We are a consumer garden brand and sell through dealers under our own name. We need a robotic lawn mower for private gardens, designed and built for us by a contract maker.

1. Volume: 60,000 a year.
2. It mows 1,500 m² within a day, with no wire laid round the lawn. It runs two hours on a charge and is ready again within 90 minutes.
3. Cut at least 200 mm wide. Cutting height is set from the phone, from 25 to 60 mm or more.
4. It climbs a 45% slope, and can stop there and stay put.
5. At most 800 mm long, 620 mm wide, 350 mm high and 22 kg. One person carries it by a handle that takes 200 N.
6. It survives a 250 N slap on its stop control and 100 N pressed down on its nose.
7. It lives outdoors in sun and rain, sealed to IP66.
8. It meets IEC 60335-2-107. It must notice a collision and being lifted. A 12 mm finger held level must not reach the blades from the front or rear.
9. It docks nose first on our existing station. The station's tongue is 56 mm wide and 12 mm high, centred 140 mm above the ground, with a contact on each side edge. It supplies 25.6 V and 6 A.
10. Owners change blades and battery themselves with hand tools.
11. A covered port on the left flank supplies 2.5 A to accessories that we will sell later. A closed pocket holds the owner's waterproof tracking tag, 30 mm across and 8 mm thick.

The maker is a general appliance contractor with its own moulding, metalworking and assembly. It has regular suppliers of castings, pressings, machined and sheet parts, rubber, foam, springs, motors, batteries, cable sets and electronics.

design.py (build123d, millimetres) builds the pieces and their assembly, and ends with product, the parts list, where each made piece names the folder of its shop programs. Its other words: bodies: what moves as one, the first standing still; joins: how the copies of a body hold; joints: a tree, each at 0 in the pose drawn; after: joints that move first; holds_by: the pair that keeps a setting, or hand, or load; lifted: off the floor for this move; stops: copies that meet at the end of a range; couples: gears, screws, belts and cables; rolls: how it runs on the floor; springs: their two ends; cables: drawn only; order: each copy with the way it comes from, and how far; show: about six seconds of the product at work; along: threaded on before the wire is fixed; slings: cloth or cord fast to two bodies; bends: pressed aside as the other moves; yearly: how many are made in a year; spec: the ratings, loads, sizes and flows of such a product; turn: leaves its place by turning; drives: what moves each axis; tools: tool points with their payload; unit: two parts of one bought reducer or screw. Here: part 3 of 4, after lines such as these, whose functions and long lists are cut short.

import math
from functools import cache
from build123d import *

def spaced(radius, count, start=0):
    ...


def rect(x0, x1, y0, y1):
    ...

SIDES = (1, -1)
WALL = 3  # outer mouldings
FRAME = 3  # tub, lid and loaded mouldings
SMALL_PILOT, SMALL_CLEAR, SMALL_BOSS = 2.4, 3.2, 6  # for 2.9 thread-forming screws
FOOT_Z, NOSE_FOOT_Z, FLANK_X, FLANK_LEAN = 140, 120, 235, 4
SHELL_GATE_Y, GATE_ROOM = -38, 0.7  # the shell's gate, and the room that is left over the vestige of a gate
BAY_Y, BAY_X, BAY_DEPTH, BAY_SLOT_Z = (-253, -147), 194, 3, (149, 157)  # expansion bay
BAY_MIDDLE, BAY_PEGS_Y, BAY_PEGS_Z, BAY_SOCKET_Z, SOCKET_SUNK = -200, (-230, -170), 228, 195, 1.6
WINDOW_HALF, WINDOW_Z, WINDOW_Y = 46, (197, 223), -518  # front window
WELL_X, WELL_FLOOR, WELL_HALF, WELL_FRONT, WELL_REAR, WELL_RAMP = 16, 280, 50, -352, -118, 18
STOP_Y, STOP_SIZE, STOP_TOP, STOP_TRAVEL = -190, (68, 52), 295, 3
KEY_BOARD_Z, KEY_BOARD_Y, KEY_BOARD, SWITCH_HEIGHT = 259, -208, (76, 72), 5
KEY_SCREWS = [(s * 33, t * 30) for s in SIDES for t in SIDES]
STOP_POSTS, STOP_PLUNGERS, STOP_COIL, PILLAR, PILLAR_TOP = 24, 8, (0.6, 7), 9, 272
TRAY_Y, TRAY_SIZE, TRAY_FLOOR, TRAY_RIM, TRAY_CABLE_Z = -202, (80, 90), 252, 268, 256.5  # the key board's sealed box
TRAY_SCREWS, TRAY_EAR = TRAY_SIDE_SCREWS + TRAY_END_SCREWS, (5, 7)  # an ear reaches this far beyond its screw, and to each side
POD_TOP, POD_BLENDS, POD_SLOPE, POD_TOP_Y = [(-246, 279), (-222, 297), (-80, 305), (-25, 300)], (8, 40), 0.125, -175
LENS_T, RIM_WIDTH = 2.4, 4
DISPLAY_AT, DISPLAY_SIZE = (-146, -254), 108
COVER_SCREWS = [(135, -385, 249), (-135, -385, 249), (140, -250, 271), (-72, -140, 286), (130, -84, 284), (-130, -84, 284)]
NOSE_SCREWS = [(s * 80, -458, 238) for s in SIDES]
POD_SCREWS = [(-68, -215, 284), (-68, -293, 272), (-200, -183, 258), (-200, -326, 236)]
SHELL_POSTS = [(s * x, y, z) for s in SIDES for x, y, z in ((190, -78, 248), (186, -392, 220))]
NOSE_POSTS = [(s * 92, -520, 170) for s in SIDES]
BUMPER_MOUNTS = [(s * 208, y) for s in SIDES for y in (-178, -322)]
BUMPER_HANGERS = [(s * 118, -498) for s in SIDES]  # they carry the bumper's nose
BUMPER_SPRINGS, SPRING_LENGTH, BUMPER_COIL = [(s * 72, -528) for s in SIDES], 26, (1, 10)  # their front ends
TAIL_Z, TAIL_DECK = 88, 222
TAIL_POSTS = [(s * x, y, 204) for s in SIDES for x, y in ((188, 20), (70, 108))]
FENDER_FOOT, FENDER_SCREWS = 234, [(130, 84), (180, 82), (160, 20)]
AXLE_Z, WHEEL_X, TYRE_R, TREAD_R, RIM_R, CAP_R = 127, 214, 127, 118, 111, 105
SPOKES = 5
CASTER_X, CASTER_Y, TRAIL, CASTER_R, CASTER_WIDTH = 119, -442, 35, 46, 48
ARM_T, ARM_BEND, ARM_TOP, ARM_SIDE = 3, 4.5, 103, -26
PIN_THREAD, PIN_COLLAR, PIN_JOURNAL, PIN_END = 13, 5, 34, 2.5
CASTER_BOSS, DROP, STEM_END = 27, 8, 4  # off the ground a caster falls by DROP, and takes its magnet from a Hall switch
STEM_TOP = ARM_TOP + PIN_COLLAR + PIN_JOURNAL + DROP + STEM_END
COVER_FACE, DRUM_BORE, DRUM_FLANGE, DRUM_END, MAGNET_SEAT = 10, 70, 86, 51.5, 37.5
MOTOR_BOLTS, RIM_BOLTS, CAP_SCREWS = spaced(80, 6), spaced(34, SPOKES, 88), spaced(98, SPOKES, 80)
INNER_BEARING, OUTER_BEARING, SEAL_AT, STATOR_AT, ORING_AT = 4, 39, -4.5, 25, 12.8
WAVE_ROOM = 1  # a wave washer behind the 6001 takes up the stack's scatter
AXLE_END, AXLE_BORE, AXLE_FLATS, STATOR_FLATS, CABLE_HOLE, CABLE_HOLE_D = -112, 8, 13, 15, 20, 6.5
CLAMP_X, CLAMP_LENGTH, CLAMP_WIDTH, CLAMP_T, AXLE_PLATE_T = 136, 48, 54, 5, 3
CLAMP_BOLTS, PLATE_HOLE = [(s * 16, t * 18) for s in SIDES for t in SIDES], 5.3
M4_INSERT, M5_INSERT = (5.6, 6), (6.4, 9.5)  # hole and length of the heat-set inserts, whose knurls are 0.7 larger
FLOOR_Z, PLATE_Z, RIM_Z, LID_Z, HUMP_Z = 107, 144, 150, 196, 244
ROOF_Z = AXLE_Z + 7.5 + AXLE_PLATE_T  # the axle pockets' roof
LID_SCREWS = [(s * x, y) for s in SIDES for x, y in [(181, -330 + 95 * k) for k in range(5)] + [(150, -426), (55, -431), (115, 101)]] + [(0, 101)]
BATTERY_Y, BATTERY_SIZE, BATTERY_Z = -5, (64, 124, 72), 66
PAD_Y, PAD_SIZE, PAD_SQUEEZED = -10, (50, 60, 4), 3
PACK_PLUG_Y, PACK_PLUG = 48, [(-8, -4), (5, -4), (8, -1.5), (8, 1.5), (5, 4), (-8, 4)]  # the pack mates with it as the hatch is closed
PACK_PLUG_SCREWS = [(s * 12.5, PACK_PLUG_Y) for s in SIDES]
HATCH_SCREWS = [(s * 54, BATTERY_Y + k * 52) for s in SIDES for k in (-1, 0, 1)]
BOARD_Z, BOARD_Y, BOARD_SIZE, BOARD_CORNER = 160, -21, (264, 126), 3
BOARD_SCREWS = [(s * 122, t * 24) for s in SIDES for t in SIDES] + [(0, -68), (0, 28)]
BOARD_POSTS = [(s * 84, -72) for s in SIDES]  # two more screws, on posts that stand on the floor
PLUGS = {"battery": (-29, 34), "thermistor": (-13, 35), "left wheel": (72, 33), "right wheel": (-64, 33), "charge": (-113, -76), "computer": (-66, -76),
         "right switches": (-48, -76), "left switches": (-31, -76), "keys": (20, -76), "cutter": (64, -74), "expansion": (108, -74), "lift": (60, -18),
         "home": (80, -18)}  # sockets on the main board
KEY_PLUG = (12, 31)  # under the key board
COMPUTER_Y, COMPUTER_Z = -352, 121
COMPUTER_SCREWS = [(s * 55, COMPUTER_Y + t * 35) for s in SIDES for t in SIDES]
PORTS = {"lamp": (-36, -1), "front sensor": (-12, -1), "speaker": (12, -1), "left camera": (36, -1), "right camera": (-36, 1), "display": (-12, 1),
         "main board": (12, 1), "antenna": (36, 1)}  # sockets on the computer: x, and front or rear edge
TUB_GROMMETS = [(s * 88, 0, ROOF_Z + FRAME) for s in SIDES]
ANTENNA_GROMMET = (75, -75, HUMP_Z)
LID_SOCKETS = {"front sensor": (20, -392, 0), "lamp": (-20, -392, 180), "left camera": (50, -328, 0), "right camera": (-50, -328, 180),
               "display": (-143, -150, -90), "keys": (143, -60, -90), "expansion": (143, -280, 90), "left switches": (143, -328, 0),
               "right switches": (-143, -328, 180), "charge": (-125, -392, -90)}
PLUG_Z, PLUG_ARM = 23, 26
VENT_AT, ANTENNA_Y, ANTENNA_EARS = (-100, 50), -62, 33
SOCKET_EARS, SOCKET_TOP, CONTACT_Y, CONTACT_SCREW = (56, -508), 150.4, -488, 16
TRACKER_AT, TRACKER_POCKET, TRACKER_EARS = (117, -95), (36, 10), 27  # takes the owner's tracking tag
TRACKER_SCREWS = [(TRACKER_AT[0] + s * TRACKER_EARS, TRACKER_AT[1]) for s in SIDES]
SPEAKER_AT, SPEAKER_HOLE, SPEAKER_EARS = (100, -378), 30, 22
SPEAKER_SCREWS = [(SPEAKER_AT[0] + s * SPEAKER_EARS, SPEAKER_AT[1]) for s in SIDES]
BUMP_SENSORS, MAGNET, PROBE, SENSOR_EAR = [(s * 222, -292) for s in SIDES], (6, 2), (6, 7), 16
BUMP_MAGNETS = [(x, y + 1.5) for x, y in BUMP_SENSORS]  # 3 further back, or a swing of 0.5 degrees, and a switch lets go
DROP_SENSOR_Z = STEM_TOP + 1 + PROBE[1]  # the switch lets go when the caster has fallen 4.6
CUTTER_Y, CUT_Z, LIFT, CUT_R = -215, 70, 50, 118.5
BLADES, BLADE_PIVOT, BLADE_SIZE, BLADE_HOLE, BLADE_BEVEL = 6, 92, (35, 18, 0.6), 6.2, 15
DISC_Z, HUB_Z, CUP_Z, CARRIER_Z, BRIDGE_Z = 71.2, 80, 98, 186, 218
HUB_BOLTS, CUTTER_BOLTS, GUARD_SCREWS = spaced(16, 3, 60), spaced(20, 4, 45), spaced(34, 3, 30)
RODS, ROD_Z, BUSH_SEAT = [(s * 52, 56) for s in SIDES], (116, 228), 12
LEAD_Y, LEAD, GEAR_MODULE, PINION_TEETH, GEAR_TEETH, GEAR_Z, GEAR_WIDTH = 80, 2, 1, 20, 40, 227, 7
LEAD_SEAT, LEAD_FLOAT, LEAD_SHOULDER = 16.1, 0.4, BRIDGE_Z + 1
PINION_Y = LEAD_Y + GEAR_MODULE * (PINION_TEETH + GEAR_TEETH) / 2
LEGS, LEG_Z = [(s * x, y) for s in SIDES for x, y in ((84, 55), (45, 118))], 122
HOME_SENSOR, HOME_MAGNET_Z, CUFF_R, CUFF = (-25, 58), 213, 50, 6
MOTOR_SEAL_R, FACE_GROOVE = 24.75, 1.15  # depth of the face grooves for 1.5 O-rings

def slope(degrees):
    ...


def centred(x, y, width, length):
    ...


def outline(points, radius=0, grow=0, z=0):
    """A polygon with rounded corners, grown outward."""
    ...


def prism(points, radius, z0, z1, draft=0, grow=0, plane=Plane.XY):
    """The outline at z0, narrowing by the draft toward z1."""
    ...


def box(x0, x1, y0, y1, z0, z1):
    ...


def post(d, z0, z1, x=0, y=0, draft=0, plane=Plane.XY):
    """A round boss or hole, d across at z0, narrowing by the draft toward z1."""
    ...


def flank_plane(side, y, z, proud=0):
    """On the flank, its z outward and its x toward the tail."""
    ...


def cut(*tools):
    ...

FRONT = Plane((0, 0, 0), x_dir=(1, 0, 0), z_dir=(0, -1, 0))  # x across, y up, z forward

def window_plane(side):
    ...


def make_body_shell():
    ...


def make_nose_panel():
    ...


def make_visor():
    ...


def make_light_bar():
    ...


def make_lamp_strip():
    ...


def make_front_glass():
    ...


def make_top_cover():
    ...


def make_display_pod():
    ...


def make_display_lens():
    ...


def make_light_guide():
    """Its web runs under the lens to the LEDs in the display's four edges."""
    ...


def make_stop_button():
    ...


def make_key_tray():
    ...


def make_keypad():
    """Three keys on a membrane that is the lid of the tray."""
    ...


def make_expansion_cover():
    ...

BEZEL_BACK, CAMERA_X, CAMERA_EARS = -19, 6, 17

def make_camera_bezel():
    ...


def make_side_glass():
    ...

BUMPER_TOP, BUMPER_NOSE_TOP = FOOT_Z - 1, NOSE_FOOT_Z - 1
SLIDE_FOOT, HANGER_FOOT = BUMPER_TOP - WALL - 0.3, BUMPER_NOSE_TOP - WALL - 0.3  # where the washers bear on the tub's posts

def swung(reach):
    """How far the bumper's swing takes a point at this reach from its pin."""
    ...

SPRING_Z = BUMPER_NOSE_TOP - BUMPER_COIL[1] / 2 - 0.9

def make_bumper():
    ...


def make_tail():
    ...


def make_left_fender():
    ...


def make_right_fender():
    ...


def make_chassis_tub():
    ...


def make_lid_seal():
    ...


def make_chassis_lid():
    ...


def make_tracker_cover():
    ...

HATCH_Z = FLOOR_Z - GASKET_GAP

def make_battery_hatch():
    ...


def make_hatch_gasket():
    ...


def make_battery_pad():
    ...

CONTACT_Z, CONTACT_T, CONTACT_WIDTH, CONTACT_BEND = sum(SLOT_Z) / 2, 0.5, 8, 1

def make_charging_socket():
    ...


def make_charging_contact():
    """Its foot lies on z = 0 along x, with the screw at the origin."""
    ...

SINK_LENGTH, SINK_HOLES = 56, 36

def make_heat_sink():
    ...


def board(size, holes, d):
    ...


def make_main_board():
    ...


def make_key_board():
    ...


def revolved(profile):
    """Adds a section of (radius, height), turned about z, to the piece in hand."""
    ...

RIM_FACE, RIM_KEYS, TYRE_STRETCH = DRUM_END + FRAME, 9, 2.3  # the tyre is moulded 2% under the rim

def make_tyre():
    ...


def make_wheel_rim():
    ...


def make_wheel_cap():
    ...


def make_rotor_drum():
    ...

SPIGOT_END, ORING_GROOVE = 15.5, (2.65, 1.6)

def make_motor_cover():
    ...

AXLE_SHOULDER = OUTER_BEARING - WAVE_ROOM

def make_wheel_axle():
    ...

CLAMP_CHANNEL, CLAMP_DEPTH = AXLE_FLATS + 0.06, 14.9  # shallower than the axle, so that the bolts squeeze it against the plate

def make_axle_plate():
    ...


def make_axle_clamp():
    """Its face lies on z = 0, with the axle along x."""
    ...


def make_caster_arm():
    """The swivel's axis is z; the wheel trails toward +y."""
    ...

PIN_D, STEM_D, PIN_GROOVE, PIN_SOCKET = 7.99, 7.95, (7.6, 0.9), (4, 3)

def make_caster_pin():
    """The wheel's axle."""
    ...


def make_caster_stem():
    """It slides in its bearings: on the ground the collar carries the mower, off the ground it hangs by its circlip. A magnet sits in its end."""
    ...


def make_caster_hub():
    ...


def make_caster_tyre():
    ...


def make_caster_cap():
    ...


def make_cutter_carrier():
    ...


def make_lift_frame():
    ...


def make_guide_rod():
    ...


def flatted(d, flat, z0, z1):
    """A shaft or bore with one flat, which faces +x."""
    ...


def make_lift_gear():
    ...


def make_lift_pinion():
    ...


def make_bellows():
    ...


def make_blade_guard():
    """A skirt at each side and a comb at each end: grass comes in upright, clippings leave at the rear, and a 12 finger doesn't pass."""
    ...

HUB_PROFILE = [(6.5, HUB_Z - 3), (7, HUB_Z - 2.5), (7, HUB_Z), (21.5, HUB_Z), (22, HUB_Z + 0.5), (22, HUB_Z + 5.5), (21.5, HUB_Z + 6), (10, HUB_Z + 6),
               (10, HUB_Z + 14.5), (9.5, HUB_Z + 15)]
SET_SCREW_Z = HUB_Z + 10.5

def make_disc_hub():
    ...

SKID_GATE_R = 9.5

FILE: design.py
def make_blade_disc():
    with BuildPart() as disc:
        revolved([(7.1, HUB_Z - FRAME), (45, HUB_Z - FRAME), (62, DISC_Z), (104, DISC_Z), (103.8, DISC_Z + 6), (101.6, DISC_Z + 6), (101.4, DISC_Z + FRAME),
                  (62.5, DISC_Z + FRAME), (45.5, HUB_Z), (7.1, HUB_Z)])
        with PolarLocations(BLADE_PIVOT, BLADES):
            add([post(11.2, DISC_Z + 10, DISC_Z + FRAME, 0, 0, -1), prism(rect(-33, -4, -1, 1), 0, DISC_Z + 2, HUB_Z - 1, 1)])
            cut(post(M4_INSERT[0], DISC_Z, DISC_Z + 7.5))
        cut(*(post(4.5, HUB_Z - FRAME, HUB_Z, x, y) for x, y in HUB_BOLTS))
        cut(post(2 * SKID_GATE_R + 6, HUB_Z - FRAME, HUB_Z - FRAME + GATE_ROOM, 0, 0, 30))  # room for the gate of the anti-clog disc
    return disc.part


SKID_Z = HUB_Z - FRAME - 2.5


def make_anti_clog_disc():
    with BuildPart() as disc:
        revolved([(0, SKID_Z), (40, SKID_Z), (54, CUT_Z - 3.5), (82, CUT_Z - 3.5), (82, CUT_Z - 1), (54.8, CUT_Z - 1), (40.8, SKID_Z + 2.5), (0, SKID_Z + 2.5)])
        with PolarLocations(0, BLADES, 30):  # vanes that throw clippings out of the dish
            add(Solid.make_loft([outline(rect(r0, r1, -t, t), 0, 0, z) for r0, r1, t, z in ((22, 41, 1, SKID_Z + 1), (30, 54.3, 0.8, CUT_Z - 3))], ruled=True))
        cut(post(13, SKID_Z, HUB_Z), *(post(4.5, SKID_Z, HUB_Z, x, y) for x, y in HUB_BOLTS))
    return disc.part


BLADE_TIP = math.sqrt(CUT_R ** 2 - (BLADE_SIZE[1] / 2) ** 2) - BLADE_PIVOT


def make_blade():
    length, width, thick = BLADE_SIZE
    land = width / 2 - thick / slope(BLADE_BEVEL)
    with BuildPart() as blade:
        with BuildSketch(Plane.YZ.offset(BLADE_TIP - length)):
            Polygon((-width / 2, 0), (width / 2, 0), (land, thick), (-land, thick), align=None)
        extrude(amount=length)
        with Locations((0, 0, thick)):
            Hole(BLADE_HOLE / 2)
    return blade.part


# ---- Bought parts ----

def screw(d, length, head, high, drive):
    with BuildPart() as part:
        revolved([(0, -length), (0.38 * d, -length), (d / 2, 0.12 * d - length), (d / 2, 0), (head / 2, 0), (head / 2, 0.4 * high), (0.3 * head, high),
                  (0, high)])
        with BuildSketch(Plane.XY.offset(high)):
            RegularPolygon(drive / 2, 6, major_radius=False)
        extrude(amount=-0.55 * high, mode=Mode.SUBTRACT)
    return part.part


def tapping_screw(d, length):
    head = 1.9 * d
    with BuildPart() as part:
        revolved([(0, -length), (0.1 * d, -length), (d / 2, 0.8 * d - length), (d / 2, 0), (head / 2, 0), (head / 2, 0.48 * d), (0.62 * d, 0.83 * d),
                  (0, 0.83 * d)])
        cut(box(-0.5 * d, 0.5 * d, -0.1 * d, 0.1 * d, 0.4 * d, d), box(-0.1 * d, 0.1 * d, -0.5 * d, 0.5 * d, 0.4 * d, d))
    return part.part


def button_screw(d, length):
    return screw(d, length, 1.9 * d, 0.55 * d, 0.62 * d)


def tube(bore, outside, z0, z1):
    with BuildPart() as part:
        revolved([(bore / 2, z0), (outside / 2, z0), (outside / 2, z1), (bore / 2, z1)])
    return part.part


def insert(thread, hole, length):
    return tube(thread, hole + 0.08, -length, 0)


def coil(wire, outside, length):
    return tube(outside - 2 * wire, outside, 0, length)


def bearing(bore, outside, width):
    """Inner and outer ring."""
    race = bore + 0.32 * (outside - bore)
    return tube(bore, race, 0, width), tube(race + 0.1, outside, 0, width)


def make_lock_nut():
    with BuildPart() as nut:
        with BuildSketch():
            RegularPolygon(6.5, 6, major_radius=False)
        extrude(amount=6.8)
        add(post(12.2, 6.8, 9.2, 0, 0, 20))
        Hole(4)
    return nut.part


def make_circlip():
    with BuildPart() as ring:  # DIN 471 for an 8 shaft
        with BuildSketch():
            with Locations((0, 0.3)):
                Circle(5)
            with Locations((0, -4.6)):
                RectangleRounded(6.6, 4, 1)
            Circle(PIN_GROOVE[0] / 2, mode=Mode.SUBTRACT)
            Rectangle(1.8, 10, align=(Align.CENTER, Align.MAX), mode=Mode.SUBTRACT)
            with Locations((-2.1, -5.3), (2.1, -5.3)):
                Circle(0.6, mode=Mode.SUBTRACT)
        extrude(amount=0.8)
    return ring.part


def make_shaft_seal():
    with BuildPart() as seal:  # 15 x 26 x 7
        revolved([(12.6, 0), (13.1, 0.7), (13.1, 6.3), (12.6, 7), (11.5, 7), (11.5, 2), (9.6, 2), (9.9, 6), (9.1, 6.7), (7.5, 5), (8.9, 2), (9, 0)])
    return seal.part


def make_o_ring(radius, cord):
    with BuildPart() as ring:
        Torus(radius, cord / 2)
    return ring.part


def make_wave_washer():
    high, thick = WAVE_ROOM + 0.2, 0.3  # three waves, 2 high when free
    wave = lambda r: Edge.make_spline([Vector(x, y, (high - thick) * (0, 0.5, 1, 0.5)[k % 4]) for k, (x, y) in enumerate(spaced(r, 12))], periodic=True)
    with BuildPart() as washer:
        add(Solid.extrude(Face.make_surface_from_curves(wave(6.2), wave(8.4)), (0, 0, thick)))
    return washer.part


def make_lid_socket():
    with BuildPart() as socket:  # M12 x 1 for the plug, M12 x 1.5 through the lid
        add(panel_nut(12, 18, 3.5).moved(Pos(0, 0, 3.5)))
        revolved([(0, 11), (4, 11), (4, 13), (5.4, 13), (6, 12.4), (6, 3.5), (7, 3.5), (7, 2), (6, 2), (6, -9.3), (5.3, -10), (0, -10)])
        cut(post(16, 0, FACE_GROOVE).cut(post(12, 0, FACE_GROOVE)))
    return socket.part


def make_lid_plug():
    with BuildPart() as plug:  # its lead leaves along x
        revolved([(6, 5), (7.5, 5), (7.5, 16), (6.5, 16), (6.5, PLUG_Z + 6), (0, PLUG_Z + 6), (0, 13), (6, 13)])
        add(post(11, 0, PLUG_ARM, 0, PLUG_Z, 3, Plane.YZ))
    return plug.part


def make_grommet():
    with BuildPart() as grommet:  # for a 12 hole in a 3 panel; one cable pierces its skin
        revolved([(0, 1.4), (0, 2), (7.2, 2), (8, 1.2), (8, 0), (6, 0), (6, -3), (6.7, -3), (6.7, -3.5), (5, -6), (4, -6), (4, 1.4)])
    return grommet.part


def make_vent():
    with BuildPart() as vent:
        revolved([(0, 6), (7.5, 6), (9, 4.5), (9, 0), (8, 0), (8, FACE_GROOVE), (6, FACE_GROOVE), (6, -9.3), (5.3, -10), (3, -10), (3, 3), (0, 3)])
    return vent.part


def panel_nut(d, across, high):
    with BuildPart() as nut:
        with BuildSketch():
            RegularPolygon(across / 2, 6, major_radius=False)
            Circle(d / 2, mode=Mode.SUBTRACT)
        extrude(amount=-high)
    return nut.part


def make_pack_plug():
    with BuildPart() as unit:
        add([prism(PACK_PLUG, 0, -16, 7), prism(centred(0, 0, 34, 13), 4, 0, 2)])
        cut(*(post(SMALL_CLEAR, 0, 2, x) for x, _ in PACK_PLUG_SCREWS))
    return unit.part


def make_speaker():
    with BuildPart() as speaker:
        revolved([(0, 1), (5, 0.5), (6, -1), (13, 1.5), (14, 2), (19, 2), (19, 0), (17.8, 0), (17.8, FACE_GROOVE), (15.7, FACE_GROOVE), (15.7, 0), (14.8, 0),
                  (14.8, -4), (9, -7), (9, -11), (0, -11)])
        add([prism(rect(s * 18, s * (SPEAKER_EARS + 5), -5, 5), [0, 3, 3, 0], 0, 2) for s in SIDES])
        cut(*(post(SMALL_CLEAR, 0, 2, s * SPEAKER_EARS) for s in SIDES))
    return speaker.part


def make_stator():
    low, high = 16.5, 36.5
    with BuildPart() as stator:  # 27 wound teeth on a pressed-steel carrier, with its Hall board
        revolved([(8.5, STATOR_AT), (14, STATOR_AT), (14, 27), (36, 27), (36, low), (42, low), (42, high), (36, high), (36, 30), (14, 30), (14, 37), (8.5, 37)])
        with PolarLocations(0, 27):
            add([box(41, 61, -2.5, 2.5, low, high), prism(rect(43, 59, -4.4, 4.4), 2, low - 3.5, high + 3.5),
                 prism([(60, -6), (62.6, -6), (63, 0), (62.6, 6), (60, 6)], 0, low, high)])
        add([box(-16, 16, 26, 37, 21, 27)] + [box(s * (STATOR_FLATS / 2 + 0.02), s * 10, -5, 5, STATOR_AT, 37) for s in SIDES])
    return stator.part


def make_magnet_ring():
    with BuildPart() as ring:  # 30 magnets on a steel yoke
        revolved([(66.5, 16), (DRUM_BORE - 0.03, 16), (DRUM_BORE - 0.03, MAGNET_SEAT), (66.5, MAGNET_SEAT)])
        with PolarLocations(0, 30):
            add(box(63.6, 66.8, -6, 6, 16.5, 36.5))
    return ring.part


CUTTER_MOTOR_Z, SHAFT_END = CUP_Z + FRAME, HUB_PROFILE[0][1]


def make_cutter_motor():
    z = CUTTER_MOTOR_Z
    with BuildPart() as motor:
        revolved([(4.1, z - FRAME), (12.9, z - FRAME), (12.9, z), (28.5, z), (28.5, z + 10), (28, z + 10), (28, z + 52), (28.5, z + 52), (28.5, z + 60),
                  (26, z + 62), (0, z + 62), (0, z + 55), (4.1, z + 55)])
        cut(*(post(4, z, z + 9, x, y) for x, y in CUTTER_BOLTS))
    return motor.part


def make_cutter_shaft():
    with BuildPart() as shaft:
        add([flatted(7.99, 0.5, SHAFT_END, HUB_Z + 15), post(7.99, HUB_Z + 15, CUTTER_MOTOR_Z + 54.9)])
        cut(post(4, SHAFT_END, SHAFT_END + 12))
    return shaft.part


def make_lift_motor():
    with BuildPart() as motor:  # gearbox, motor and encoder under its face at z = 0
        revolved([(2.05, 2.5), (3.5, 2.5), (3.5, 0), (12.5, 0), (12.5, -21), (12.2, -21), (12.2, -52), (8, -52), (8, -54), (12.2, -54), (12.2, -64), (0, -64),
                  (0, -8), (2.05, -8)])
        cut(*(post(3, 0, -7, s * 8.5) for s in SIDES))
    return motor.part


def make_lift_motor_shaft():
    with BuildPart() as shaft:
        add([post(4, -7.9, GEAR_Z - BRIDGE_Z), flatted(4, 0.5, GEAR_Z - BRIDGE_Z, GEAR_Z - BRIDGE_Z + GEAR_WIDTH)])
    return shaft.part


def make_lead_screw():
    with BuildPart() as shaft:
        add([post(5.005, LEG_Z - 5, LEG_Z), post(8, LEG_Z, LEAD_SHOULDER), post(4.99, LEAD_SHOULDER, GEAR_Z), flatted(5, 0.5, GEAR_Z, GEAR_Z + GEAR_WIDTH)])
    return shaft.part


def make_lead_nut():
    with BuildPart() as nut:
        revolved([(4.05, -10), (5.1, -10), (5.1, 0), (11, 0), (11, 3.5), (5.1, 3.5), (5.1, 5), (4.05, 5)])
        with PolarLocations(8, 4):
            cut(post(3.4, 0, 3.5))
    return nut.part


def make_blade_screw():
    with BuildPart() as part:  # its shoulder seats at z = 0
        revolved([(0, -6), (1.6, -6), (2, -5.6), (2, 0), (3, 0), (3, 1.25), (5, 1.25), (5, 2.6), (3.5, 3.6), (0, 3.6)])
        with BuildSketch(Plane.XY.offset(3.6)):
            RegularPolygon(1.5, 6, major_radius=False)
        extrude(amount=-2, mode=Mode.SUBTRACT)
    return part.part


def make_battery():
    width, length, height = BATTERY_SIZE
    with BuildPart() as pack:  # 18 upright cells between two holders; the upper one carries the protection board
        add([prism(centred(0, 0, width, length), 5, z0, z1) for z0, z1 in ((0, 24), (height - 16, height))])
        with GridLocations(20, 20, 3, 6):
            add(post(18.4, 24, height - 16))
        cut(prism([(x, y + PACK_PLUG_Y - BATTERY_Y) for x, y in PACK_PLUG], 0, height - 8, height, -3, 0.03))
    return pack.part


def make_computer():
    with BuildPart() as module:
        add(board((120, 80), [(x, y - COMPUTER_Y) for x, y in COMPUTER_SCREWS], SMALL_CLEAR))
        add([box(-20, 20, -20, 20, 1.6, 9)] + [post(6, 1.6, 9, s * SINK_HOLES) for s in SIDES]
            + [post(4, 1.6, 7, x, s * 35.5) if name == "antenna" else box(x - 8, x + 8, s * 32, s * 39, 1.6, 7) for name, (x, s) in PORTS.items()])
        cut(*(post(3, 2, 9, s * SINK_HOLES) for s in SIDES))
    return module.part


def make_antenna():
    with BuildPart() as antenna:
        add(post(54, 0, 14, 0, 0, 5))
        fillet(antenna.edges().sort_by(Axis.Z)[-1], 4)
        add(prism(centred(0, 0, 2 * ANTENNA_EARS + 10, 12), 5, 0, 2))
        cut(*(post(SMALL_CLEAR, 0, 2, s * ANTENNA_EARS) for s in SIDES))
    return antenna.part


def sensor(ears, width, lenses):
    """A sealed camera housing; the front of its ears lies on z = 0 and it looks along +z."""
    with BuildPart() as unit:
        add([prism(centred(0, 0, width, 20), 3, -6, 8), prism(centred(0, 0, 2 * ears + 8, 9), 4, -2, 0)])
        add([post(d, 8, 11, x, y) for x, y, d in lenses])
        cut(*(post(SMALL_CLEAR, -2, 0, s * ears) for s in SIDES))
    return unit.part


def make_hall_sensor():
    with BuildPart() as unit:
        add([prism(rect(-4, 4, -6, SENSOR_EAR + 5), 2, 0, 3), post(PROBE[0], 0, -PROBE[1])])
        cut(post(SMALL_CLEAR, 0, 3, 0, SENSOR_EAR))
    return unit.part


def make_expansion_socket():
    with BuildPart() as socket:  # six sunk female contacts
        revolved([(0, -2), (4.6, -2), (4.6, -6), (6, -6), (6, 1.5), (10.5, 1.5), (10.5, 0), (8, 0), (8, -8), (7, -8), (7, -18), (0, -18)])
        with PolarLocations(3, 6):
            cut(post(1.3, -2, -8))
    return socket.part


def make_socket_bung():
    with BuildPart() as bung:
        revolved([(0, -1.8), (5.7, -1.8), (6.2, -1.2), (6.2, 1.4), (4.6, 1.4), (4.6, -0.6), (0, -0.6)])
        add(box(-5, 5, -0.8, 0.8, -0.6, 1.4))
    return bung.part


def block(width, length, height):
    with BuildPart() as unit:
        Box(width, length, height, align=(Align.CENTER, Align.CENTER, Align.MIN))
    return unit.part


# ---- Places ----

FLIP = Rot(180, 0, 0)
WHEELS = [Plane((s * WHEEL_X, 0, AXLE_Z), x_dir=(0, s, 0), z_dir=(s, 0, 0)).location for s in SIDES]
ROOFS = [Pos(s * CLAMP_X, 0, ROOF_Z) for s in SIDES]
CLAMPS = [Pos(s * CLAMP_X, 0, AXLE_Z - 7.5 + CLAMP_DEPTH) for s in SIDES]
CASTERS = [Pos(s * CASTER_X, CASTER_Y) for s in SIDES]
ROLLERS = [c * Pos(0, TRAIL, CASTER_R) * Rot(0, 90, 0) for c in CASTERS]
STEMS, AXLES = [c * Pos(0, 0, ARM_TOP) for c in CASTERS], [r * Pos(0, 0, ARM_SIDE) for r in ROLLERS]
PINS = STEMS + AXLES
PIN_BEARINGS = [p * Pos(0, 0, z) for p in PINS for z in (PIN_COLLAR, PIN_COLLAR + PIN_JOURNAL - 7)]
CUTTER = Pos(0, CUTTER_Y)
PIVOTS = [CUTTER * Rot(0, 0, 360 * k / BLADES) * Pos(BLADE_PIVOT, 0) for k in range(BLADES)]
LIFT_MOTOR = CUTTER * Pos(0, PINION_Y, BRIDGE_Z)
LEAD_BEARINGS = [CUTTER * Pos(0, LEAD_Y, z) for z in (LEG_Z - 5, LEAD_SHOULDER + LEAD_FLOAT)]
WINDOWS = [window_plane(s).location for s in SIDES]
CAMERAS = [w * Pos(CAMERA_X, 0, BEZEL_BACK) for w in WINDOWS]
FRONT_SENSOR = FRONT.location * Pos(0, sum(WINDOW_Z) / 2, -WINDOW_Y - 13)
CONTACTS = [Plane((s * CONTACT_SCREW, CONTACT_Y, CONTACT_Z), x_dir=(s, 0, 0), z_dir=(0, 1, 0)).location for s in SIDES]
POD_RISE = (POD_TOP[2][1] - POD_TOP[1][1]) / (POD_TOP[2][0] - POD_TOP[1][0])
DISPLAY_Z = POD_TOP[2][1] + POD_RISE * (DISPLAY_AT[0] - POD_TOP[2][0]) + POD_SLOPE * (DISPLAY_AT[1] - POD_TOP_Y) - LENS_T
DISPLAY = Plane((*DISPLAY_AT, DISPLAY_Z), x_dir=(1, 0, POD_RISE), z_dir=(-POD_RISE, -POD_SLOPE, 1)).location * Pos(0, 0, -4)
STOP_SPRING = STOP_TOP - 2.4 - PILLAR_TOP
BAY_SOCKET = flank_plane(1, BAY_MIDDLE, BAY_SOCKET_Z).location * Pos(0, 0, -BAY_DEPTH - SOCKET_SUNK)
MAGNETS = [Pos(x, y, BUMPER_TOP - MAGNET[1]) for x, y in BUMP_MAGNETS] + [CUTTER * Pos(*HOME_SENSOR, HOME_MAGNET_Z - MAGNET[1])]
MAGNETS += [flank_plane(1, BAY_MIDDLE, BAY_PEGS_Z).location * Pos(0, 0, z - BAY_DEPTH) for z in (-MAGNET[1], 0)]
MAGNETS += [c * Pos(0, 0, STEM_TOP - MAGNET[1]) for c in CASTERS]
MOUNT_WASHERS, HANGER_WASHERS = [Pos(x, y, SLIDE_FOOT - 1.5) for x, y in BUMPER_MOUNTS], [Pos(x, y, HANGER_FOOT - 1) for x, y in BUMPER_HANGERS]
HALL_SENSORS = [Pos(x, y, PLATE_Z + FRAME) for x, y in BUMP_SENSORS] + [CUTTER * Pos(*HOME_SENSOR, BRIDGE_Z + FRAME) * Rot(0, 0, -90)]
HALL_SENSORS += [c * Pos(0, 0, DROP_SENSOR_Z) * Rot(0, 0, s * 90) for c, s in zip(CASTERS, SIDES)]
LID_PLUGS = [Pos(x, y, LID_Z) * Rot(0, 0, turn) for x, y, turn in LID_SOCKETS.values()]  # the last one is for charging

if __name__ == "__main__":
    big, small = tapping_screw(4.2, 13), tapping_screw(2.9, 9.5)
    m4, m3 = button_screw(4, 12), button_screw(3, 8)
    rings = {6202: bearing(15, 35, 11), 6001: bearing(12, 28, 8), 608: bearing(8, 22, 7), 625: bearing(5, 16, 5)}
    grommet, magnet = make_grommet(), tube(0, MAGNET[0], 0, MAGNET[1])

    def copies(piece, places):
        return [place * piece for place in places]

    def each(places, points, z, turn=Location()):
        return [place * Pos(x, y, z) * turn for place in places for x, y in points]

    HERE = [Location()]
    assembly = Compound(children=[
        make_chassis_tub(),  # Chassis tub-1
        make_lid_seal(),  # Lid seal-1
        make_chassis_lid(),  # Chassis lid-1
        *copies(big, each(HERE, LID_SCREWS, RIM_Z + FRAME)),  # Lid screw
        *copies(grommet, [Pos(*p) for p in (*TUB_GROMMETS, ANTENNA_GROMMET)]),  # Grommet
        *copies(make_lid_socket(), LID_PLUGS[:-1]),  # Lid socket
        LID_PLUGS[-1] * make_lid_socket(),  # Power socket-1
        *copies(make_o_ring(6.75, 1.5), each(LID_PLUGS, [(0, 0)], FACE_GROOVE / 2)),  # Socket O-ring
        *copies(panel_nut(12, 15, 5), each(LID_PLUGS, [(0, 0)], -FRAME)),  # Socket nut
        *copies(make_lid_plug(), LID_PLUGS[:-1]),  # Lid plug
        LID_PLUGS[-1] * make_lid_plug(),  # Power plug-1
        Pos(*VENT_AT, LID_Z) * make_vent(),  # Pressure vent-1
        Pos(*VENT_AT, LID_Z + FACE_GROOVE / 2) * make_o_ring(6.75, 1.5),  # Vent O-ring-1
        Pos(*VENT_AT, LID_Z - FRAME) * panel_nut(12, 15, 5),  # Vent nut-1
        Pos(*SPEAKER_AT, LID_Z) * make_speaker(),  # Speaker-1
        Pos(*SPEAKER_AT, LID_Z + FACE_GROOVE / 2) * make_o_ring(16.75, 1.5),  # Speaker O-ring-1
        *copies(small, each(HERE, SPEAKER_SCREWS, LID_Z + 2)),  # Speaker screw
        Pos(*TRACKER_AT, FLOOR_Z) * make_tracker_cover(),  # Tracker cover-1
        *copies(big, each(HERE, TRACKER_SCREWS, FLOOR_Z - 2.5, FLIP)),  # Tracker screw
        Pos(0, ANTENNA_Y, HUMP_Z) * make_antenna(),  # Antenna-1
        *copies(small, [Pos(s * ANTENNA_EARS, ANTENNA_Y, HUMP_Z + 2) for s in SIDES]),  # Antenna screw
        Pos(0, BATTERY_Y, BATTERY_Z) * make_battery(),  # Battery-1
        Pos(0, PAD_Y, BATTERY_Z + BATTERY_SIZE[2]) * make_battery_pad(),  # Battery pad-1
        Pos(0, PACK_PLUG_Y, PLATE_Z + FRAME) * make_pack_plug(),  # Pack plug-1
        *copies(small, each(HERE, PACK_PLUG_SCREWS, PLATE_Z + FRAME + 2)),  # Plug screw
        make_battery_hatch(),  # Battery hatch-1
        Pos(0, BATTERY_Y, HATCH_Z) * make_hatch_gasket(),  # Hatch gasket-1
        *copies(tapping_screw(4.2, 16), each(HERE, HATCH_SCREWS, HATCH_Z - FRAME, FLIP)),  # Hatch screw
        Pos(0, BOARD_Y, BOARD_Z) * make_main_board(),  # Main board-1
        *copies(big, each(HERE, BOARD_SCREWS + BOARD_POSTS, BOARD_Z + 1.6)),  # Board screw
        Pos(0, COMPUTER_Y, COMPUTER_Z) * make_computer(),  # Vision computer-1
        *copies(small, each(HERE, COMPUTER_SCREWS, COMPUTER_Z + 1.6)),  # Computer screw
        Pos(0, COMPUTER_Y, COMPUTER_Z + 9) * make_heat_sink(),  # Heat sink-1
        *copies(m3, [Pos(s * SINK_HOLES, COMPUTER_Y, COMPUTER_Z + 12) for s in SIDES]),  # Heat sink screw
        make_charging_socket(),  # Charging socket-1
        *copies(big, [Pos(s * SOCKET_EARS[0], SOCKET_EARS[1], SOCKET_TOP) for s in SIDES]),  # Socket screw
        *copies(make_charging_contact(), CONTACTS),  # Charging contact
        *copies(small, [c * Pos(0, 0, CONTACT_T) for c in CONTACTS]),  # Contact screw
        *copies(make_hall_sensor(), HALL_SENSORS),  # Hall sensor
        *copies(small, [h * Pos(0, SENSOR_EAR, 3) for h in HALL_SENSORS]),  # Sensor screw

        *copies(make_wheel_axle(), WHEELS),  # Wheel axle
        *copies(tube(5, CABLE_HOLE_D + 0.2, 4.6, 9.6), each(WHEELS, [(0, 0)], CABLE_HOLE, Rot(-90, 0, 0))),  # Cable sleeve
        *copies(tube(3.8, AXLE_BORE + 0.6, AXLE_END, AXLE_END + 8), WHEELS),  # Axle bung
        *copies(make_stator(), WHEELS),  # Wheel stator
        *copies(make_axle_clamp(), CLAMPS),  # Axle clamp
        *copies(make_axle_plate(), each(ROOFS, [(0, 0)], -AXLE_PLATE_T)),  # Axle plate
        *copies(insert(5, *M5_INSERT), each(ROOFS, CLAMP_BOLTS, 0, FLIP)),  # Clamp insert
        *copies(screw(5, 16, 8.5, 5, 4), each(CLAMPS, CLAMP_BOLTS, -CLAMP_T, FLIP)),  # Clamp bolt
        *copies(rings[6202][0], each(WHEELS, [(0, 0)], INNER_BEARING)),  # Cover bearing inner ring
        *copies(rings[6202][1], each(WHEELS, [(0, 0)], INNER_BEARING)),  # Cover bearing outer ring
        *copies(rings[6001][0], each(WHEELS, [(0, 0)], OUTER_BEARING)),  # Drum bearing inner ring
        *copies(rings[6001][1], each(WHEELS, [(0, 0)], OUTER_BEARING)),  # Drum bearing outer ring
        *copies(make_wave_washer(), each(WHEELS, [(0, 0)], AXLE_SHOULDER - 0.1)),  # Wave washer
        *copies(make_rotor_drum(), WHEELS),  # Rotor drum
        *copies(make_magnet_ring(), WHEELS),  # Wheel rotor
        *copies(make_motor_cover(), WHEELS),  # Motor cover
        *copies(make_shaft_seal(), each(WHEELS, [(0, 0)], SEAL_AT)),  # Axle seal
        *copies(make_o_ring(DRUM_BORE - ORING_GROOVE[1] + 0.97, 2), each(WHEELS, [(0, 0)], ORING_AT)),  # Cover O-ring
        *copies(m4, each(WHEELS, MOTOR_BOLTS, COVER_FACE - 4, FLIP)),  # Motor cover screw
        *copies(make_wheel_rim(), WHEELS),  # Wheel rim
        *copies(button_screw(5, 10), each(WHEELS, RIM_BOLTS, RIM_FACE)),  # Rim screw
        *copies(make_tyre(), WHEELS),  # Tyre
        *copies(make_wheel_cap(), WHEELS),  # Wheel cap
        *copies(small, each(WHEELS, CAP_SCREWS, 47.5, FLIP)),  # Cap screw

        *copies(make_caster_arm(), CASTERS),  # Caster arm
        *copies(make_caster_stem(), STEMS),  # Caster stem
        *copies(make_caster_pin(), AXLES),  # Caster pin
        *copies(make_lock_nut(), each(PINS, [(0, 0)], -ARM_T, FLIP)),  # Caster nut
        *copies(make_circlip(), [p * Pos(0, 0, PIN_COLLAR + PIN_JOURNAL + 0.05 + DROP * (p in STEMS)) for p in PINS]),  # Circlip
        *copies(rings[608][0], PIN_BEARINGS),  # Caster bearing inner ring
        *copies(rings[608][1], PIN_BEARINGS),  # Caster bearing outer ring
        *copies(tube(8.4, 12, 0, PIN_JOURNAL - 14), each(PINS, [(0, 0)], PIN_COLLAR + 7)),  # Bearing spacer

        *copies(make_caster_hub(), ROLLERS),  # Caster hub
        *copies(make_caster_tyre(), ROLLERS),  # Caster tyre
        *copies(make_caster_cap(), ROLLERS),  # Caster cap

        CUTTER * make_cutter_carrier(),  # Cutter carrier-1
        *copies(tube(8.03, BUSH_SEAT + 0.05, 0, 12), [CUTTER * Pos(*RODS[0], z) for z in (CARRIER_Z, BRIDGE_Z - 12)]),  # Guide bush
        *copies(make_guide_rod(), each([CUTTER], RODS, ROD_Z[0])),  # Guide rod
        CUTTER * make_bellows(),  # Bellows-1
        *copies(tube(2 * CUFF_R + 3.4, 2 * CUFF_R + 4.4, 0.7, 5.3), [CUTTER * Pos(0, 0, z) for z in (FLOOR_Z + FRAME, CARRIER_Z - CUFF)]),  # Bellows band
        CUTTER * make_lift_frame(),  # Lift frame-1
        *copies(big, each([CUTTER], LEGS, LEG_Z + FRAME)),  # Frame screw
        CUTTER * Pos(0, LEAD_Y) * make_lead_screw(),  # Lead screw-1
        CUTTER * Pos(0, LEAD_Y, CARRIER_Z + FRAME) * make_lead_nut(),  # Lead nut-1
        *copies(small, each([CUTTER], [(8, LEAD_Y), (-8, LEAD_Y)], CARRIER_Z + FRAME + 3.5)),  # Nut screw
        *copies(rings[625][0], LEAD_BEARINGS),  # Lift bearing inner ring
        *copies(rings[625][1], LEAD_BEARINGS),  # Lift bearing outer ring
        LIFT_MOTOR * make_lift_motor(),  # Lift motor-1
        LIFT_MOTOR * make_lift_motor_shaft(),  # Lift motor shaft-1
        *copies(m3, each([LIFT_MOTOR], [(8.5, 0), (-8.5, 0)], FRAME)),  # Lift motor screw
        CUTTER * Pos(0, LEAD_Y, GEAR_Z) * make_lift_gear(),  # Lift gear-1
        CUTTER * Pos(0, PINION_Y, GEAR_Z) * make_lift_pinion(),  # Lift pinion-1
        *copies(magnet, MAGNETS),  # Magnet
        CUTTER * make_cutter_motor(),  # Cutter motor-1
        CUTTER * make_cutter_shaft(),  # Cutter motor shaft-1
        CUTTER * Pos(0, 0, CUTTER_MOTOR_Z - FACE_GROOVE / 2) * make_o_ring(MOTOR_SEAL_R, 1.5),  # Motor O-ring-1
        *copies(button_screw(4, 10), each([CUTTER], CUTTER_BOLTS, CUP_Z, FLIP)),  # Cutter motor screw
        CUTTER * make_blade_guard(),  # Blade guard-1
        *copies(big, each([CUTTER], GUARD_SCREWS, CUP_Z - FRAME, FLIP)),  # Guard screw
        CUTTER * make_disc_hub(),  # Disc hub-1
        CUTTER * Pos(9.495, 0, SET_SCREW_Z) * Rot(0, 90, 0) * tube(0, 4, -6, 0),  # Set screw-1
        CUTTER * Pos(0, 0, SHAFT_END - 1) * tube(4.3, 12, 0, 1),  # Hub washer-1
        CUTTER * Pos(0, 0, SHAFT_END - 1) * FLIP * button_screw(4, 10),  # Hub screw-1
        CUTTER * make_blade_disc(),  # Blade disc-1
        CUTTER * make_anti_clog_disc(),  # Anti-clog disc-1
        *copies(m4, each([CUTTER], HUB_BOLTS, SKID_Z, FLIP)),  # Disc screw
        *copies(insert(4, *M4_INSERT), each(PIVOTS, [(0, 0)], DISC_Z, FLIP)),  # Blade insert
        *copies(make_blade(), each(PIVOTS, [(0, 0)], CUT_Z)),  # Blade
        *copies(make_blade_screw(), each(PIVOTS, [(0, 0)], DISC_Z, FLIP)),  # Blade screw

        make_body_shell(),  # Body shell-1
        make_nose_panel(),  # Nose panel-1
        make_top_cover(),  # Top cover-1
        *copies(big, [Pos(x, y, z - WALL) * FLIP for x, y, z in COVER_SCREWS + NOSE_SCREWS]),  # Cover screw
        *copies(big, [Pos(x, y, z - FRAME) * FLIP for x, y, z in SHELL_POSTS + NOSE_POSTS]),  # Body screw
        make_visor(),  # Visor-1
        make_light_bar(),  # Light bar-1
        make_lamp_strip(),  # Lamp strip-1
        FRONT.location * Pos(0, sum(WINDOW_Z) / 2, -WINDOW_Y - 1.55) * make_front_glass(),  # Front glass-1
        FRONT_SENSOR * sensor(41, 68, [(-10, 0, 13), (14, 3, 7), (14, -4.5, 6), (26, 0, 6)]),  # Front sensor-1
        *copies(make_camera_bezel(), WINDOWS),  # Camera bezel
        *copies(make_side_glass(), WINDOWS),  # Side glass
        *copies(sensor(CAMERA_EARS, 22, [(0, 0, 13)]), CAMERAS),  # Side camera
        *copies(small, each([FRONT_SENSOR], [(41, 0), (-41, 0)], -2, FLIP) + each(CAMERAS, [(CAMERA_EARS, 0), (-CAMERA_EARS, 0)], -2, FLIP)),  # Camera screw
        make_display_pod(),  # Display pod-1
        *copies(big, [Pos(x, y, z - WALL) * FLIP for x, y, z in POD_SCREWS]),  # Pod screw
        make_display_lens(),  # Display lens-1
        make_light_guide(),  # Light guide-1
        DISPLAY * block(DISPLAY_SIZE, DISPLAY_SIZE, 4),  # Display-1
        Pos(WELL_X, STOP_Y) * make_stop_button(),  # Stop button-1
        *copies(coil(*STOP_COIL, STOP_SPRING), [Pos(WELL_X + s * STOP_POSTS, STOP_Y, PILLAR_TOP) for s in SIDES]),  # Stop spring
        Pos(WELL_X, 0) * make_keypad(),  # Keypad-1
        Pos(WELL_X, 0) * make_key_tray(),  # Key tray-1
        *copies(small, each([Pos(WELL_X, 0)], TRAY_SCREWS, TRAY_RIM - FRAME, FLIP)),  # Tray screw
        Pos(WELL_X + KEY_PLUG[0], TRAY_Y + TRAY_SIZE[1] / 2, TRAY_CABLE_Z) * Rot(-90, 0, 0) * tube(2.8, 6.5, 0, 5),  # Tray bung-1
        Pos(WELL_X, KEY_BOARD_Y, KEY_BOARD_Z) * make_key_board(),  # Key board-1
        *copies(small, each([Pos(WELL_X, KEY_BOARD_Y)], KEY_SCREWS, KEY_BOARD_Z + 1.6)),  # Key board screw
        make_expansion_cover(),  # Expansion cover-1
        BAY_SOCKET * make_expansion_socket(),  # Expansion socket-1
        BAY_SOCKET * make_socket_bung(),  # Socket bung-1
        BAY_SOCKET * Pos(0, 0, SOCKET_SUNK - WALL) * panel_nut(16, 19, 3),  # Expansion nut-1
        make_bumper(),  # Bumper-1
        *copies(coil(*BUMPER_COIL, SPRING_LENGTH), [Pos(x, y, SPRING_Z) * Rot(-90, 0, 0) for x, y in BUMPER_SPRINGS]),  # Bumper spring
        *copies(tube(5.3, 30, 0, 1.5), MOUNT_WASHERS),  # Bumper washer
        *copies(tube(5.3, 15, 0, 1), HANGER_WASHERS),  # Hanger washer
        *copies(big, [w * FLIP for w in MOUNT_WASHERS + HANGER_WASHERS]),  # Bumper screw
        make_tail(),  # Tail-1
        *copies(big, [Pos(x, y, z - FRAME) * FLIP for x, y, z in TAIL_POSTS]),  # Tail screw
        make_left_fender(),  # Left fender-1
        make_right_fender(),  # Right fender-1
        *copies(big, [Pos(s * x, y, TAIL_DECK - WALL) * FLIP for s in SIDES for x, y in FENDER_SCREWS]),  # Fender screw
    ])


# ---- Product ----

def named(piece, first, last=None):
    """Copies first to last of a piece; 1 to first if there is no last."""
    return [f"{piece}-{k}" for k in (range(first, last + 1) if last else range(1, first + 1))]


def share(piece, count, n):
    """The n-th set of count copies."""
    return named(piece, (n - 1) * count + 1, n * count)


def made(name, material, finish, **more):
    return {name: {"folder": name.lower().replace(" ", "_").replace("-", "_"), "material": material, "finish": finish, **more}}


def bought(names, what, finish=None, grams=None, **more):
    return {name: {"bought": what, **({"finish": finish} if finish else {}), **({"grams": grams} if grams else {}), **more} for name in names.split(", ")}


def sealed_bearing(name, size, grams):
    return {f"{name} {ring} ring": {"bought": f"BEARING {size}-2RS", "finish": "steel", "material": "steel", "grams": round(part * grams)}
            for ring, part in (("inner", 0.3), ("outer", 0.7))}


def tapped(d, pitch, points, z0, z1):
    return [{"male": False, "d": d, "pitch": pitch, "from": [x, y, z0], "to": [x, y, z1]} for x, y in points]


def put(copies, way=None, travel=40, **more):
    return {"put": [copies] if isinstance(copies, str) else copies, **({"from": list(way), "travel": travel} if way else {}), **more}


def group(name, *steps):
    return {"group": name, "steps": list(steps)}


def cable(d, *points, finish="black rubber"):
    """Points are (x, y, z) on the chassis, or (body, x, y, z); a last item may give the direction."""
    way = [(p[0], p[1:4], p[4:]) if isinstance(p[0], str) else ("chassis", p[:3], p[3:]) for p in points]
    return {"d": d, "finish": finish, "through": [[body, list(at), *(list(v) for v in along)] for body, at, along in way]}


def loop(x, y, z, start, quarters, radius=24, rise=2):
    """A spare turn of a lead; negative quarters run clockwise."""
    points = [spaced(radius, 1, start + math.copysign(90 * k, quarters))[0] for k in range(abs(quarters) + 1)]
    return [(x + dx, y + dy, z + k * rise) for k, (dx, dy) in enumerate(points)]


def plug(name):
    return *PLUGS[name], BOARD_Z + 11, DOWN


def port(name):
    x, side = PORTS[name]
    return x, COMPUTER_Y + side * 35.5, COMPUTER_Z + 7, DOWN


def outer(name, up=0):
    """Into the angled plug on one of the lid's sockets."""
    x, y, turn = LID_SOCKETS[name]
    (dx, dy), = spaced(1, 1, turn)
    return x + PLUG_ARM * dx, y + PLUG_ARM * dy, LID_Z + PLUG_Z + up, (round(-dx), round(-dy), 0)


def inner(name):
    """Out of a socket, under the lid."""
    return *LID_SOCKETS[name][:2], LID_Z - 10, DOWN


UP, DOWN, AHEAD, BACK, LEFT, RIGHT = (0, 0, 1), (0, 0, -1), (0, -1, 0), (0, 1, 0), (1, 0, 0), (-1, 0, 0)
OFF_FLANK, INTO_FLANK = ((s, 0, s * slope(FLANK_LEAN)) for s in SIDES)
HANDS = [(1, "left", 1), (2, "right", -1)]
SOCKETS, BODY_PLUGS = named("Lid socket", len(LID_SOCKETS) - 1) + ["Power socket-1"], 7  # the first plugs hang on the upper body's leads
PIN_THREADS = [{"male": True, "d": 8, "pitch": 1.25, "from": [0, 0, -1.25], "to": [0, 0, -PIN_THREAD]}]
PLUG_THREAD = tapped(12, 1, [(0, 0)], 5, 13)
SOCKET_THREADS = [{"male": True, "d": 12, "pitch": pitch, "from": [0, 0, z0], "to": [0, 0, z1]} for pitch, z0, z1 in ((1.5, 0, -10), (1, 3.5, 13))]
SWING_AFTER = round(swung(BUMPER_HANGERS[0][0]) + 0.3, 1)  # as it swings, a hanger's post pushes the bumper back against the springs
HUB_MOTOR = "frameless outer-rotor brushless motor 140 x 20, 21.6 V 60 W, 1.6 N m/A, with three linear Hall sensors and a thermistor"
CUTTER_MOTOR = "brushless motor 57 mm with shaft seal, 21.6 V 100 W, 2800 rpm, 0.07 N m/A, with three linear Hall sensors and a thermistor"
LIFT_GEAR_MOTOR, LEAD_SCREW = "gear motor 25 mm, 24 V 3 W, 240 rpm, 0.08 N m, encoder", "lead screw Tr8x2 with machined ends and flange nut"
BLUE_GREY, ORANGE, BLACK, GREY = "#3a4252 plastic", "#f2663c plastic", "#1b1c1f plastic", "#35373b plastic"


def wheel_steps(n, s):
    out, inward = (s, 0, 0), (-s, 0, 0)
    bearing = lambda name: [f"{name} bearing {ring} ring-{n}" for ring in ("inner", "outer")]
    return [group(f"stator {n}", put(f"Wheel axle-{n}"), put(f"Cable sleeve-{n}", UP, 15), put(f"Wheel stator-{n}", out), put(f"Wave washer-{n}", out)),
            group(f"motor cover {n}", put(f"Motor cover-{n}"), put(f"Axle seal-{n}", out), put(bearing("Cover"), out), put(f"Cover O-ring-{n}", out)),
            group(f"wheel {n}", put(f"Rotor drum-{n}"), put(bearing("Drum"), inward, 60), put(f"Wheel rotor-{n}", inward), put(f"@stator {n}", inward, 60),
                  put(f"@motor cover {n}", inward, 140), put(share("Motor cover screw", 6, n), inward),
                  put(f"Wheel rim-{n}", out, 60), put(share("Rim screw", SPOKES, n), out), put(f"Tyre-{n}", out, 60), put(f"Wheel cap-{n}", out),
                  put(share("Cap screw", SPOKES, n), inward, 60), put(f"Axle bung-{n}", inward)),
            put(f"Axle plate-{n}", DOWN, 60), put(f"@wheel {n}", DOWN, 260), put(f"Axle clamp-{n}", DOWN, 60), put(share("Clamp bolt", 4, n), DOWN, 60)]


def caster_bearing(k):
    return [f"Caster bearing inner ring-{k}", f"Caster bearing outer ring-{k}"]


def caster_steps(n):
    return [group(f"roller {n}", put(f"Caster hub-{n}"), put(caster_bearing(2 * n + 3), RIGHT), put(f"Bearing spacer-{n + 2}", LEFT),
                  put(caster_bearing(2 * n + 4), LEFT), put(f"Caster tyre-{n}", LEFT, 60)),
            group(f"caster {n}", put(f"Caster arm-{n}"), put(f"Caster stem-{n}", UP), put(f"Caster nut-{n}", DOWN), put(f"Magnet-{n + 5}", UP),
                  put(f"Caster pin-{n}", LEFT), put(f"Caster nut-{n + 2}", RIGHT),
                  put(f"@roller {n}", LEFT, 60), put(f"Circlip-{n + 2}", LEFT), put(f"Caster cap-{n}", LEFT)),
            put(caster_bearing(2 * n - 1), DOWN), put(f"Bearing spacer-{n}", UP), put(caster_bearing(2 * n), UP), put(f"@caster {n}", DOWN, 60),
            put(f"Circlip-{n}", UP), put(f"Hall sensor-{n + 3}", UP), put(f"Sensor screw-{n + 3}", UP)]


def camera_steps(n, s):
    out = (s, 0, slope(FLANK_LEAN))
    inward = [-v for v in out]
    return group(f"camera {n}", put(f"Camera bezel-{n}"), put(f"Side glass-{n}", out), put(f"Side camera-{n}", inward),
                 put(share("Camera screw", 2, n + 1), inward)), put(f"@camera {n}", inward, 30)


def lift_bearing(k):
    return [f"Lift bearing inner ring-{k}", f"Lift bearing outer ring-{k}"]


product = {
    "name": "Robotic lawn mower",
    "yearly": 60000,
    "pieces": {
        **made("Chassis tub", "PP-GF30", GREY), **made("Chassis lid", "PP-GF30", GREY), **made("Lid seal", "silicone", "light grey rubber"),
        **made("Battery hatch", "PC V0", GREY), **made("Hatch gasket", "foam", "black foam"), **made("Battery pad", "foam", "dark grey foam"),
        **made("Tracker cover", "PP-GF30", GREY), **made("Main board", "FR4", "green"), **made("Key board", "FR4", "green"),
        **made("Heat sink", "aluminium 6063-T6", "aluminium"),
        **made("Charging socket", "PC V0", "#262b35 plastic"), **made("Charging contact", "phosphor bronze", "nickel", flexible=True),
        **made("Wheel axle", "stainless steel 303", "stainless steel"), **made("Axle clamp", "aluminium A380", "aluminium"),
        **made("Axle plate", "stainless steel 304", "stainless steel"), **made("Key tray", "PC V0", GREY),
        **made("Rotor drum", "aluminium A380", "aluminium"), **made("Motor cover", "aluminium A380", "dark grey paint"),
        **made("Wheel rim", "PA6-GF30", "#8e9094 plastic"), **made("Tyre", "rubber EPDM", "#f2663c rubber"), **made("Wheel cap", "ASA", "#26272a plastic"),
        **made("Caster arm", "structural steel S355", "black paint"),
        **made("Caster pin", "stainless steel 304", "stainless steel", threads=PIN_THREADS),
        **made("Caster stem", "stainless steel 304", "stainless steel", threads=PIN_THREADS),
        **made("Caster hub", "PA6", "#26272a plastic"), **made("Caster tyre", "rubber NR", "#2b2c2e rubber"), **made("Caster cap", "ASA", "#2b2c2e plastic"),
        **made("Cutter carrier", "PA6-GF30", BLACK), **made("Lift frame", "PA6-GF30", BLACK), **made("Guide rod", "hardened shaft steel", "steel"),
        **made("Lift gear", "acetal (POM)", "white plastic"), **made("Lift pinion", "PA6", "#e6dfc8 plastic"), **made("Bellows", "rubber EPDM", "black rubber"),
        **made("Blade guard", "PP", BLACK), **made("Disc hub", "aluminium 6061-T6", "aluminium"), **made("Blade disc", "PA6-GF30", ORANGE),
        **made("Anti-clog disc", "PA6", BLACK), **made("Blade", "stainless steel 420", "stainless steel"),
        **made("Body shell", "ASA", BLUE_GREY), **made("Nose panel", "ASA", BLUE_GREY), **made("Top cover", "ASA", "#232326 plastic"),
        **made("Visor", "PC", BLACK), **made("Light bar", "PC", "#c4c6ca plastic"), **made("Camera bezel", "ASA", BLACK),
        **made("Display pod", "ASA", BLACK), **made("Display lens", "PC", "#141416 plastic"), **made("Light guide", "acrylic", "#1a22c8 plastic"),
        **made("Stop button", "ASA", "#f0282d plastic"), **made("Keypad", "silicone", "black rubber"), **made("Expansion cover", "ASA", BLUE_GREY),
        **made("Bumper", "ASA", ORANGE), **made("Tail", "ASA", BLUE_GREY), **made("Left fender", "ASA", BLUE_GREY), **made("Right fender", "ASA", BLUE_GREY),
        **made("Stop spring", "stainless steel 304", "stainless steel"), **made("Bumper spring", "stainless steel 304", "stainless steel"),
        **bought("Lid screw, Board screw, Socket screw, Frame screw, Guard screw, Tracker screw", "TAPPING 4.2x13", "stainless steel"),
        **bought("Cover screw, Body screw, Pod screw, Bumper screw, Tail screw, Fender screw", "TAPPING 4.2x13", "stainless steel"),
        **bought("Hatch screw", "TAPPING 4.2x16", "stainless steel"),
        **bought("Antenna screw, Speaker screw, Computer screw, Contact screw, Sensor screw, Plug screw", "TAPPING 2.9x9.5", "stainless steel"),
        **bought("Cap screw, Nut screw, Camera screw, Key board screw, Tray screw", "TAPPING 2.9x9.5", "stainless steel"),
        # The machine screws of wheels, clamps, lift and cutter, the blade screws too, come with a locking patch
        **bought("Heat sink screw, Lift motor screw", "ISO7380 M3x8"), **bought("Motor cover screw, Disc screw", "ISO7380 M4x12", "stainless steel"),
        **bought("Cutter motor screw, Hub screw", "ISO7380 M4x10", "stainless steel"), **bought("Rim screw", "ISO7380 M5x10", "stainless steel"),
        **bought("Clamp bolt", "ISO4762 M5x16", "stainless steel"),
        **bought("Set screw", "ISO4026 M4x6", "stainless steel"), **bought("Caster nut", "ISO7040 M8", "stainless steel"),
        **bought("Clamp insert", "heat-set threaded insert M5, 9.5 long, knurl 7.1, for a 6.4 hole", "brass", 1.4, material="brass",
                 threads=tapped(5, 0.8, [(0, 0)], 0, -M5_INSERT[1])),
        **bought("Blade insert", "heat-set threaded insert M4, 6 long, knurl 6.3, for a 5.6 hole", "brass", 0.8, material="brass",
                 threads=tapped(4, 0.7, [(0, 0)], 0, -M4_INSERT[1])),
        **bought("Bumper washer", "penny washer M5, 30 x 1.5, stainless steel", "stainless steel", 8, material="stainless steel"),
        **bought("Wave washer", "wave spring washer 12.4 x 16.8 x 0.3, 2 high, 70 N at 1", "steel", 0.25, material="spring steel", flexible=True),
        **bought("Hanger washer", "large or penny washer ISO7093 M5, 15 x 1, stainless steel", "stainless steel", 1.2, material="stainless steel"),
        **bought("Hub washer", "large or penny washer ISO7093 M4, 12 x 1, stainless steel", "stainless steel", 0.8, material="stainless steel"),
        **bought("Bellows band", "stainless steel cable tie 4.6 x 0.5", "stainless steel", 6, material="stainless steel", flexible=True),
        **bought("Blade screw", "mower blade shoulder screw M4, shoulder 6 x 1.25", "stainless steel", 2, material="stainless steel",
                 threads=[{"male": True, "d": 4, "pitch": 0.7, "from": [0, 0, 0], "to": [0, 0, -6]}]),
        **bought("Circlip", "shaft circlip DIN 471 8 x 0.8, groove 7.6 x 0.9", "stainless steel", 0.24, material="stainless spring steel", flexible=True),
        **sealed_bearing("Cover bearing", 6202, 45), **sealed_bearing("Drum bearing", 6001, 21), **sealed_bearing("Caster bearing", 608, 12),
        **sealed_bearing("Lift bearing", 625, 5),
        **bought("Bearing spacer", "aluminium spacer 8.4 x 12 x 20", "aluminium", 3, material="aluminium"),
        **bought("Guide bush", "sintered bronze bush 8 x 12 x 12", "bronze, brass-coloured", 5, material="sintered bronze SINT-A50, oil-soaked"),
        **bought("Axle seal", "rotary shaft seal 15 x 26 x 7, type A, nbr", "black rubber", 5.5, material="rubber"), **bought("Cover O-ring", "ORING 136.8x2"),
        **bought("Grommet", "push-in sealing grommet for a 12 mm hole, 3 mm panel, EPDM, IP67", "black rubber", 1, material="rubber"),
        **bought("Pressure vent", "screw-in membrane vent M12 x 1.5, IP67", BLACK, 2, material="PA6",
                 threads=[{"male": True, "d": 12, "pitch": 1.5, "from": [0, 0, 0], "to": [0, 0, -10]}]),
        **bought("Vent nut, Socket nut", "gland lock nut M12 x 1.5", BLACK, 0.5, material="PA6", threads=tapped(12, 1.5, [(0, 0)], 0, -5)),
        **bought("Lid socket", "sealed M12 panel socket with lead, 8 poles, 2 A, coded for its circuit, IP67", BLACK, 9, material="PA6", threads=SOCKET_THREADS),
        **bought("Lid plug", "moulded angled M12 plug with coupling nut, 8 poles, 2 A, coded, IP67", BLACK, 9, material="TPU", threads=PLUG_THREAD),
        **bought("Power socket", "sealed M12 panel socket with lead, T-coded, 12 A, IP67", BLACK, 9, material="PA6", threads=SOCKET_THREADS),
        **bought("Power plug", "moulded angled M12 plug with coupling nut, T-coded, 12 A, IP67", BLACK, 9, material="TPU", threads=PLUG_THREAD),
        **bought("Vent O-ring, Socket O-ring", "ORING 12x1.5"), **bought("Motor O-ring", "ORING 48x1.5"), **bought("Magnet", "MAGNET 6x2"),
        **bought("Pack plug", "floating blind-mate battery plug for panel mounting, keyed, 2 poles 30 A and 2 for the thermistor", "yellow plastic", 6,
                 material="PA6"),
        **bought("Wheel stator", HUB_MOTOR, "copper", 1350, material="electrical steel and copper"),
        **bought("Wheel rotor", HUB_MOTOR, "steel", 400, material="steel and NdFeB"),
        **bought("Cutter motor", CUTTER_MOTOR, "dark grey paint", 760, material="steel",
                 threads=tapped(4, 0.7, CUTTER_BOLTS, CUTTER_MOTOR_Z, CUTTER_MOTOR_Z + 9)),
        **bought("Cutter motor shaft", CUTTER_MOTOR, "steel", 30, material="steel", threads=tapped(4, 0.7, [(0, 0)], SHAFT_END, SHAFT_END + 12)),
        **bought("Lift motor", LIFT_GEAR_MOTOR, "zinc steel", 105, material="steel", threads=tapped(3, 0.5, [(8.5, 0), (-8.5, 0)], 0, -7)),
        **bought("Lift motor shaft", LIFT_GEAR_MOTOR, "steel", 3, material="steel"),
        **bought("Lead screw", LEAD_SCREW, "stainless steel", 36, material="stainless steel"),
        **bought("Lead nut", LEAD_SCREW, "brass", 12, material="brass"),
        **bought("Battery", "lithium-ion battery pack 21.6 V 7.5 Ah, 6S3P 18650, with protection board and thermistor", "#2f62c9 plastic", 980, material="cells"),
        **bought("Vision computer", "vision and RTK computer module 5 V 5 W, with Wi-Fi, 4G and inertial sensor", "green", 110, material="FR4",
                 threads=tapped(3, 0.5, [(s * SINK_HOLES, 0) for s in SIDES], 9, 2)),
        **bought("Antenna", "triple-band GNSS antenna 54 mm", "white plastic", 60, material="ASA"),
        **bought("Hall sensor", "sealed flange-mount Hall switch with 6 mm probe, unipolar, lets go under 20 mT, open drain, 5 V", BLACK, 3, material="PA6"),
        **bought("Front sensor", "sealed camera and time-of-flight sensor module 5 V 1.5 W", "#3c3d40 plastic", 40, material="PC"),
        **bought("Side camera", "sealed camera module 5 V 0.5 W", "#3c3d40 plastic", 14, material="PC"),
        **bought("Front glass", "coated window glass 92 x 26 x 1.5", "clear", 9, material="glass"),
        **bought("Side glass", "coated window glass 69 x 35 x 1.5", "clear", 8, material="glass"),
        **bought("Lamp strip", "polyurethane-coated flexible LED strip 5 x 1, 5 V 2 W", "white plastic", 3, material="polyurethane"),
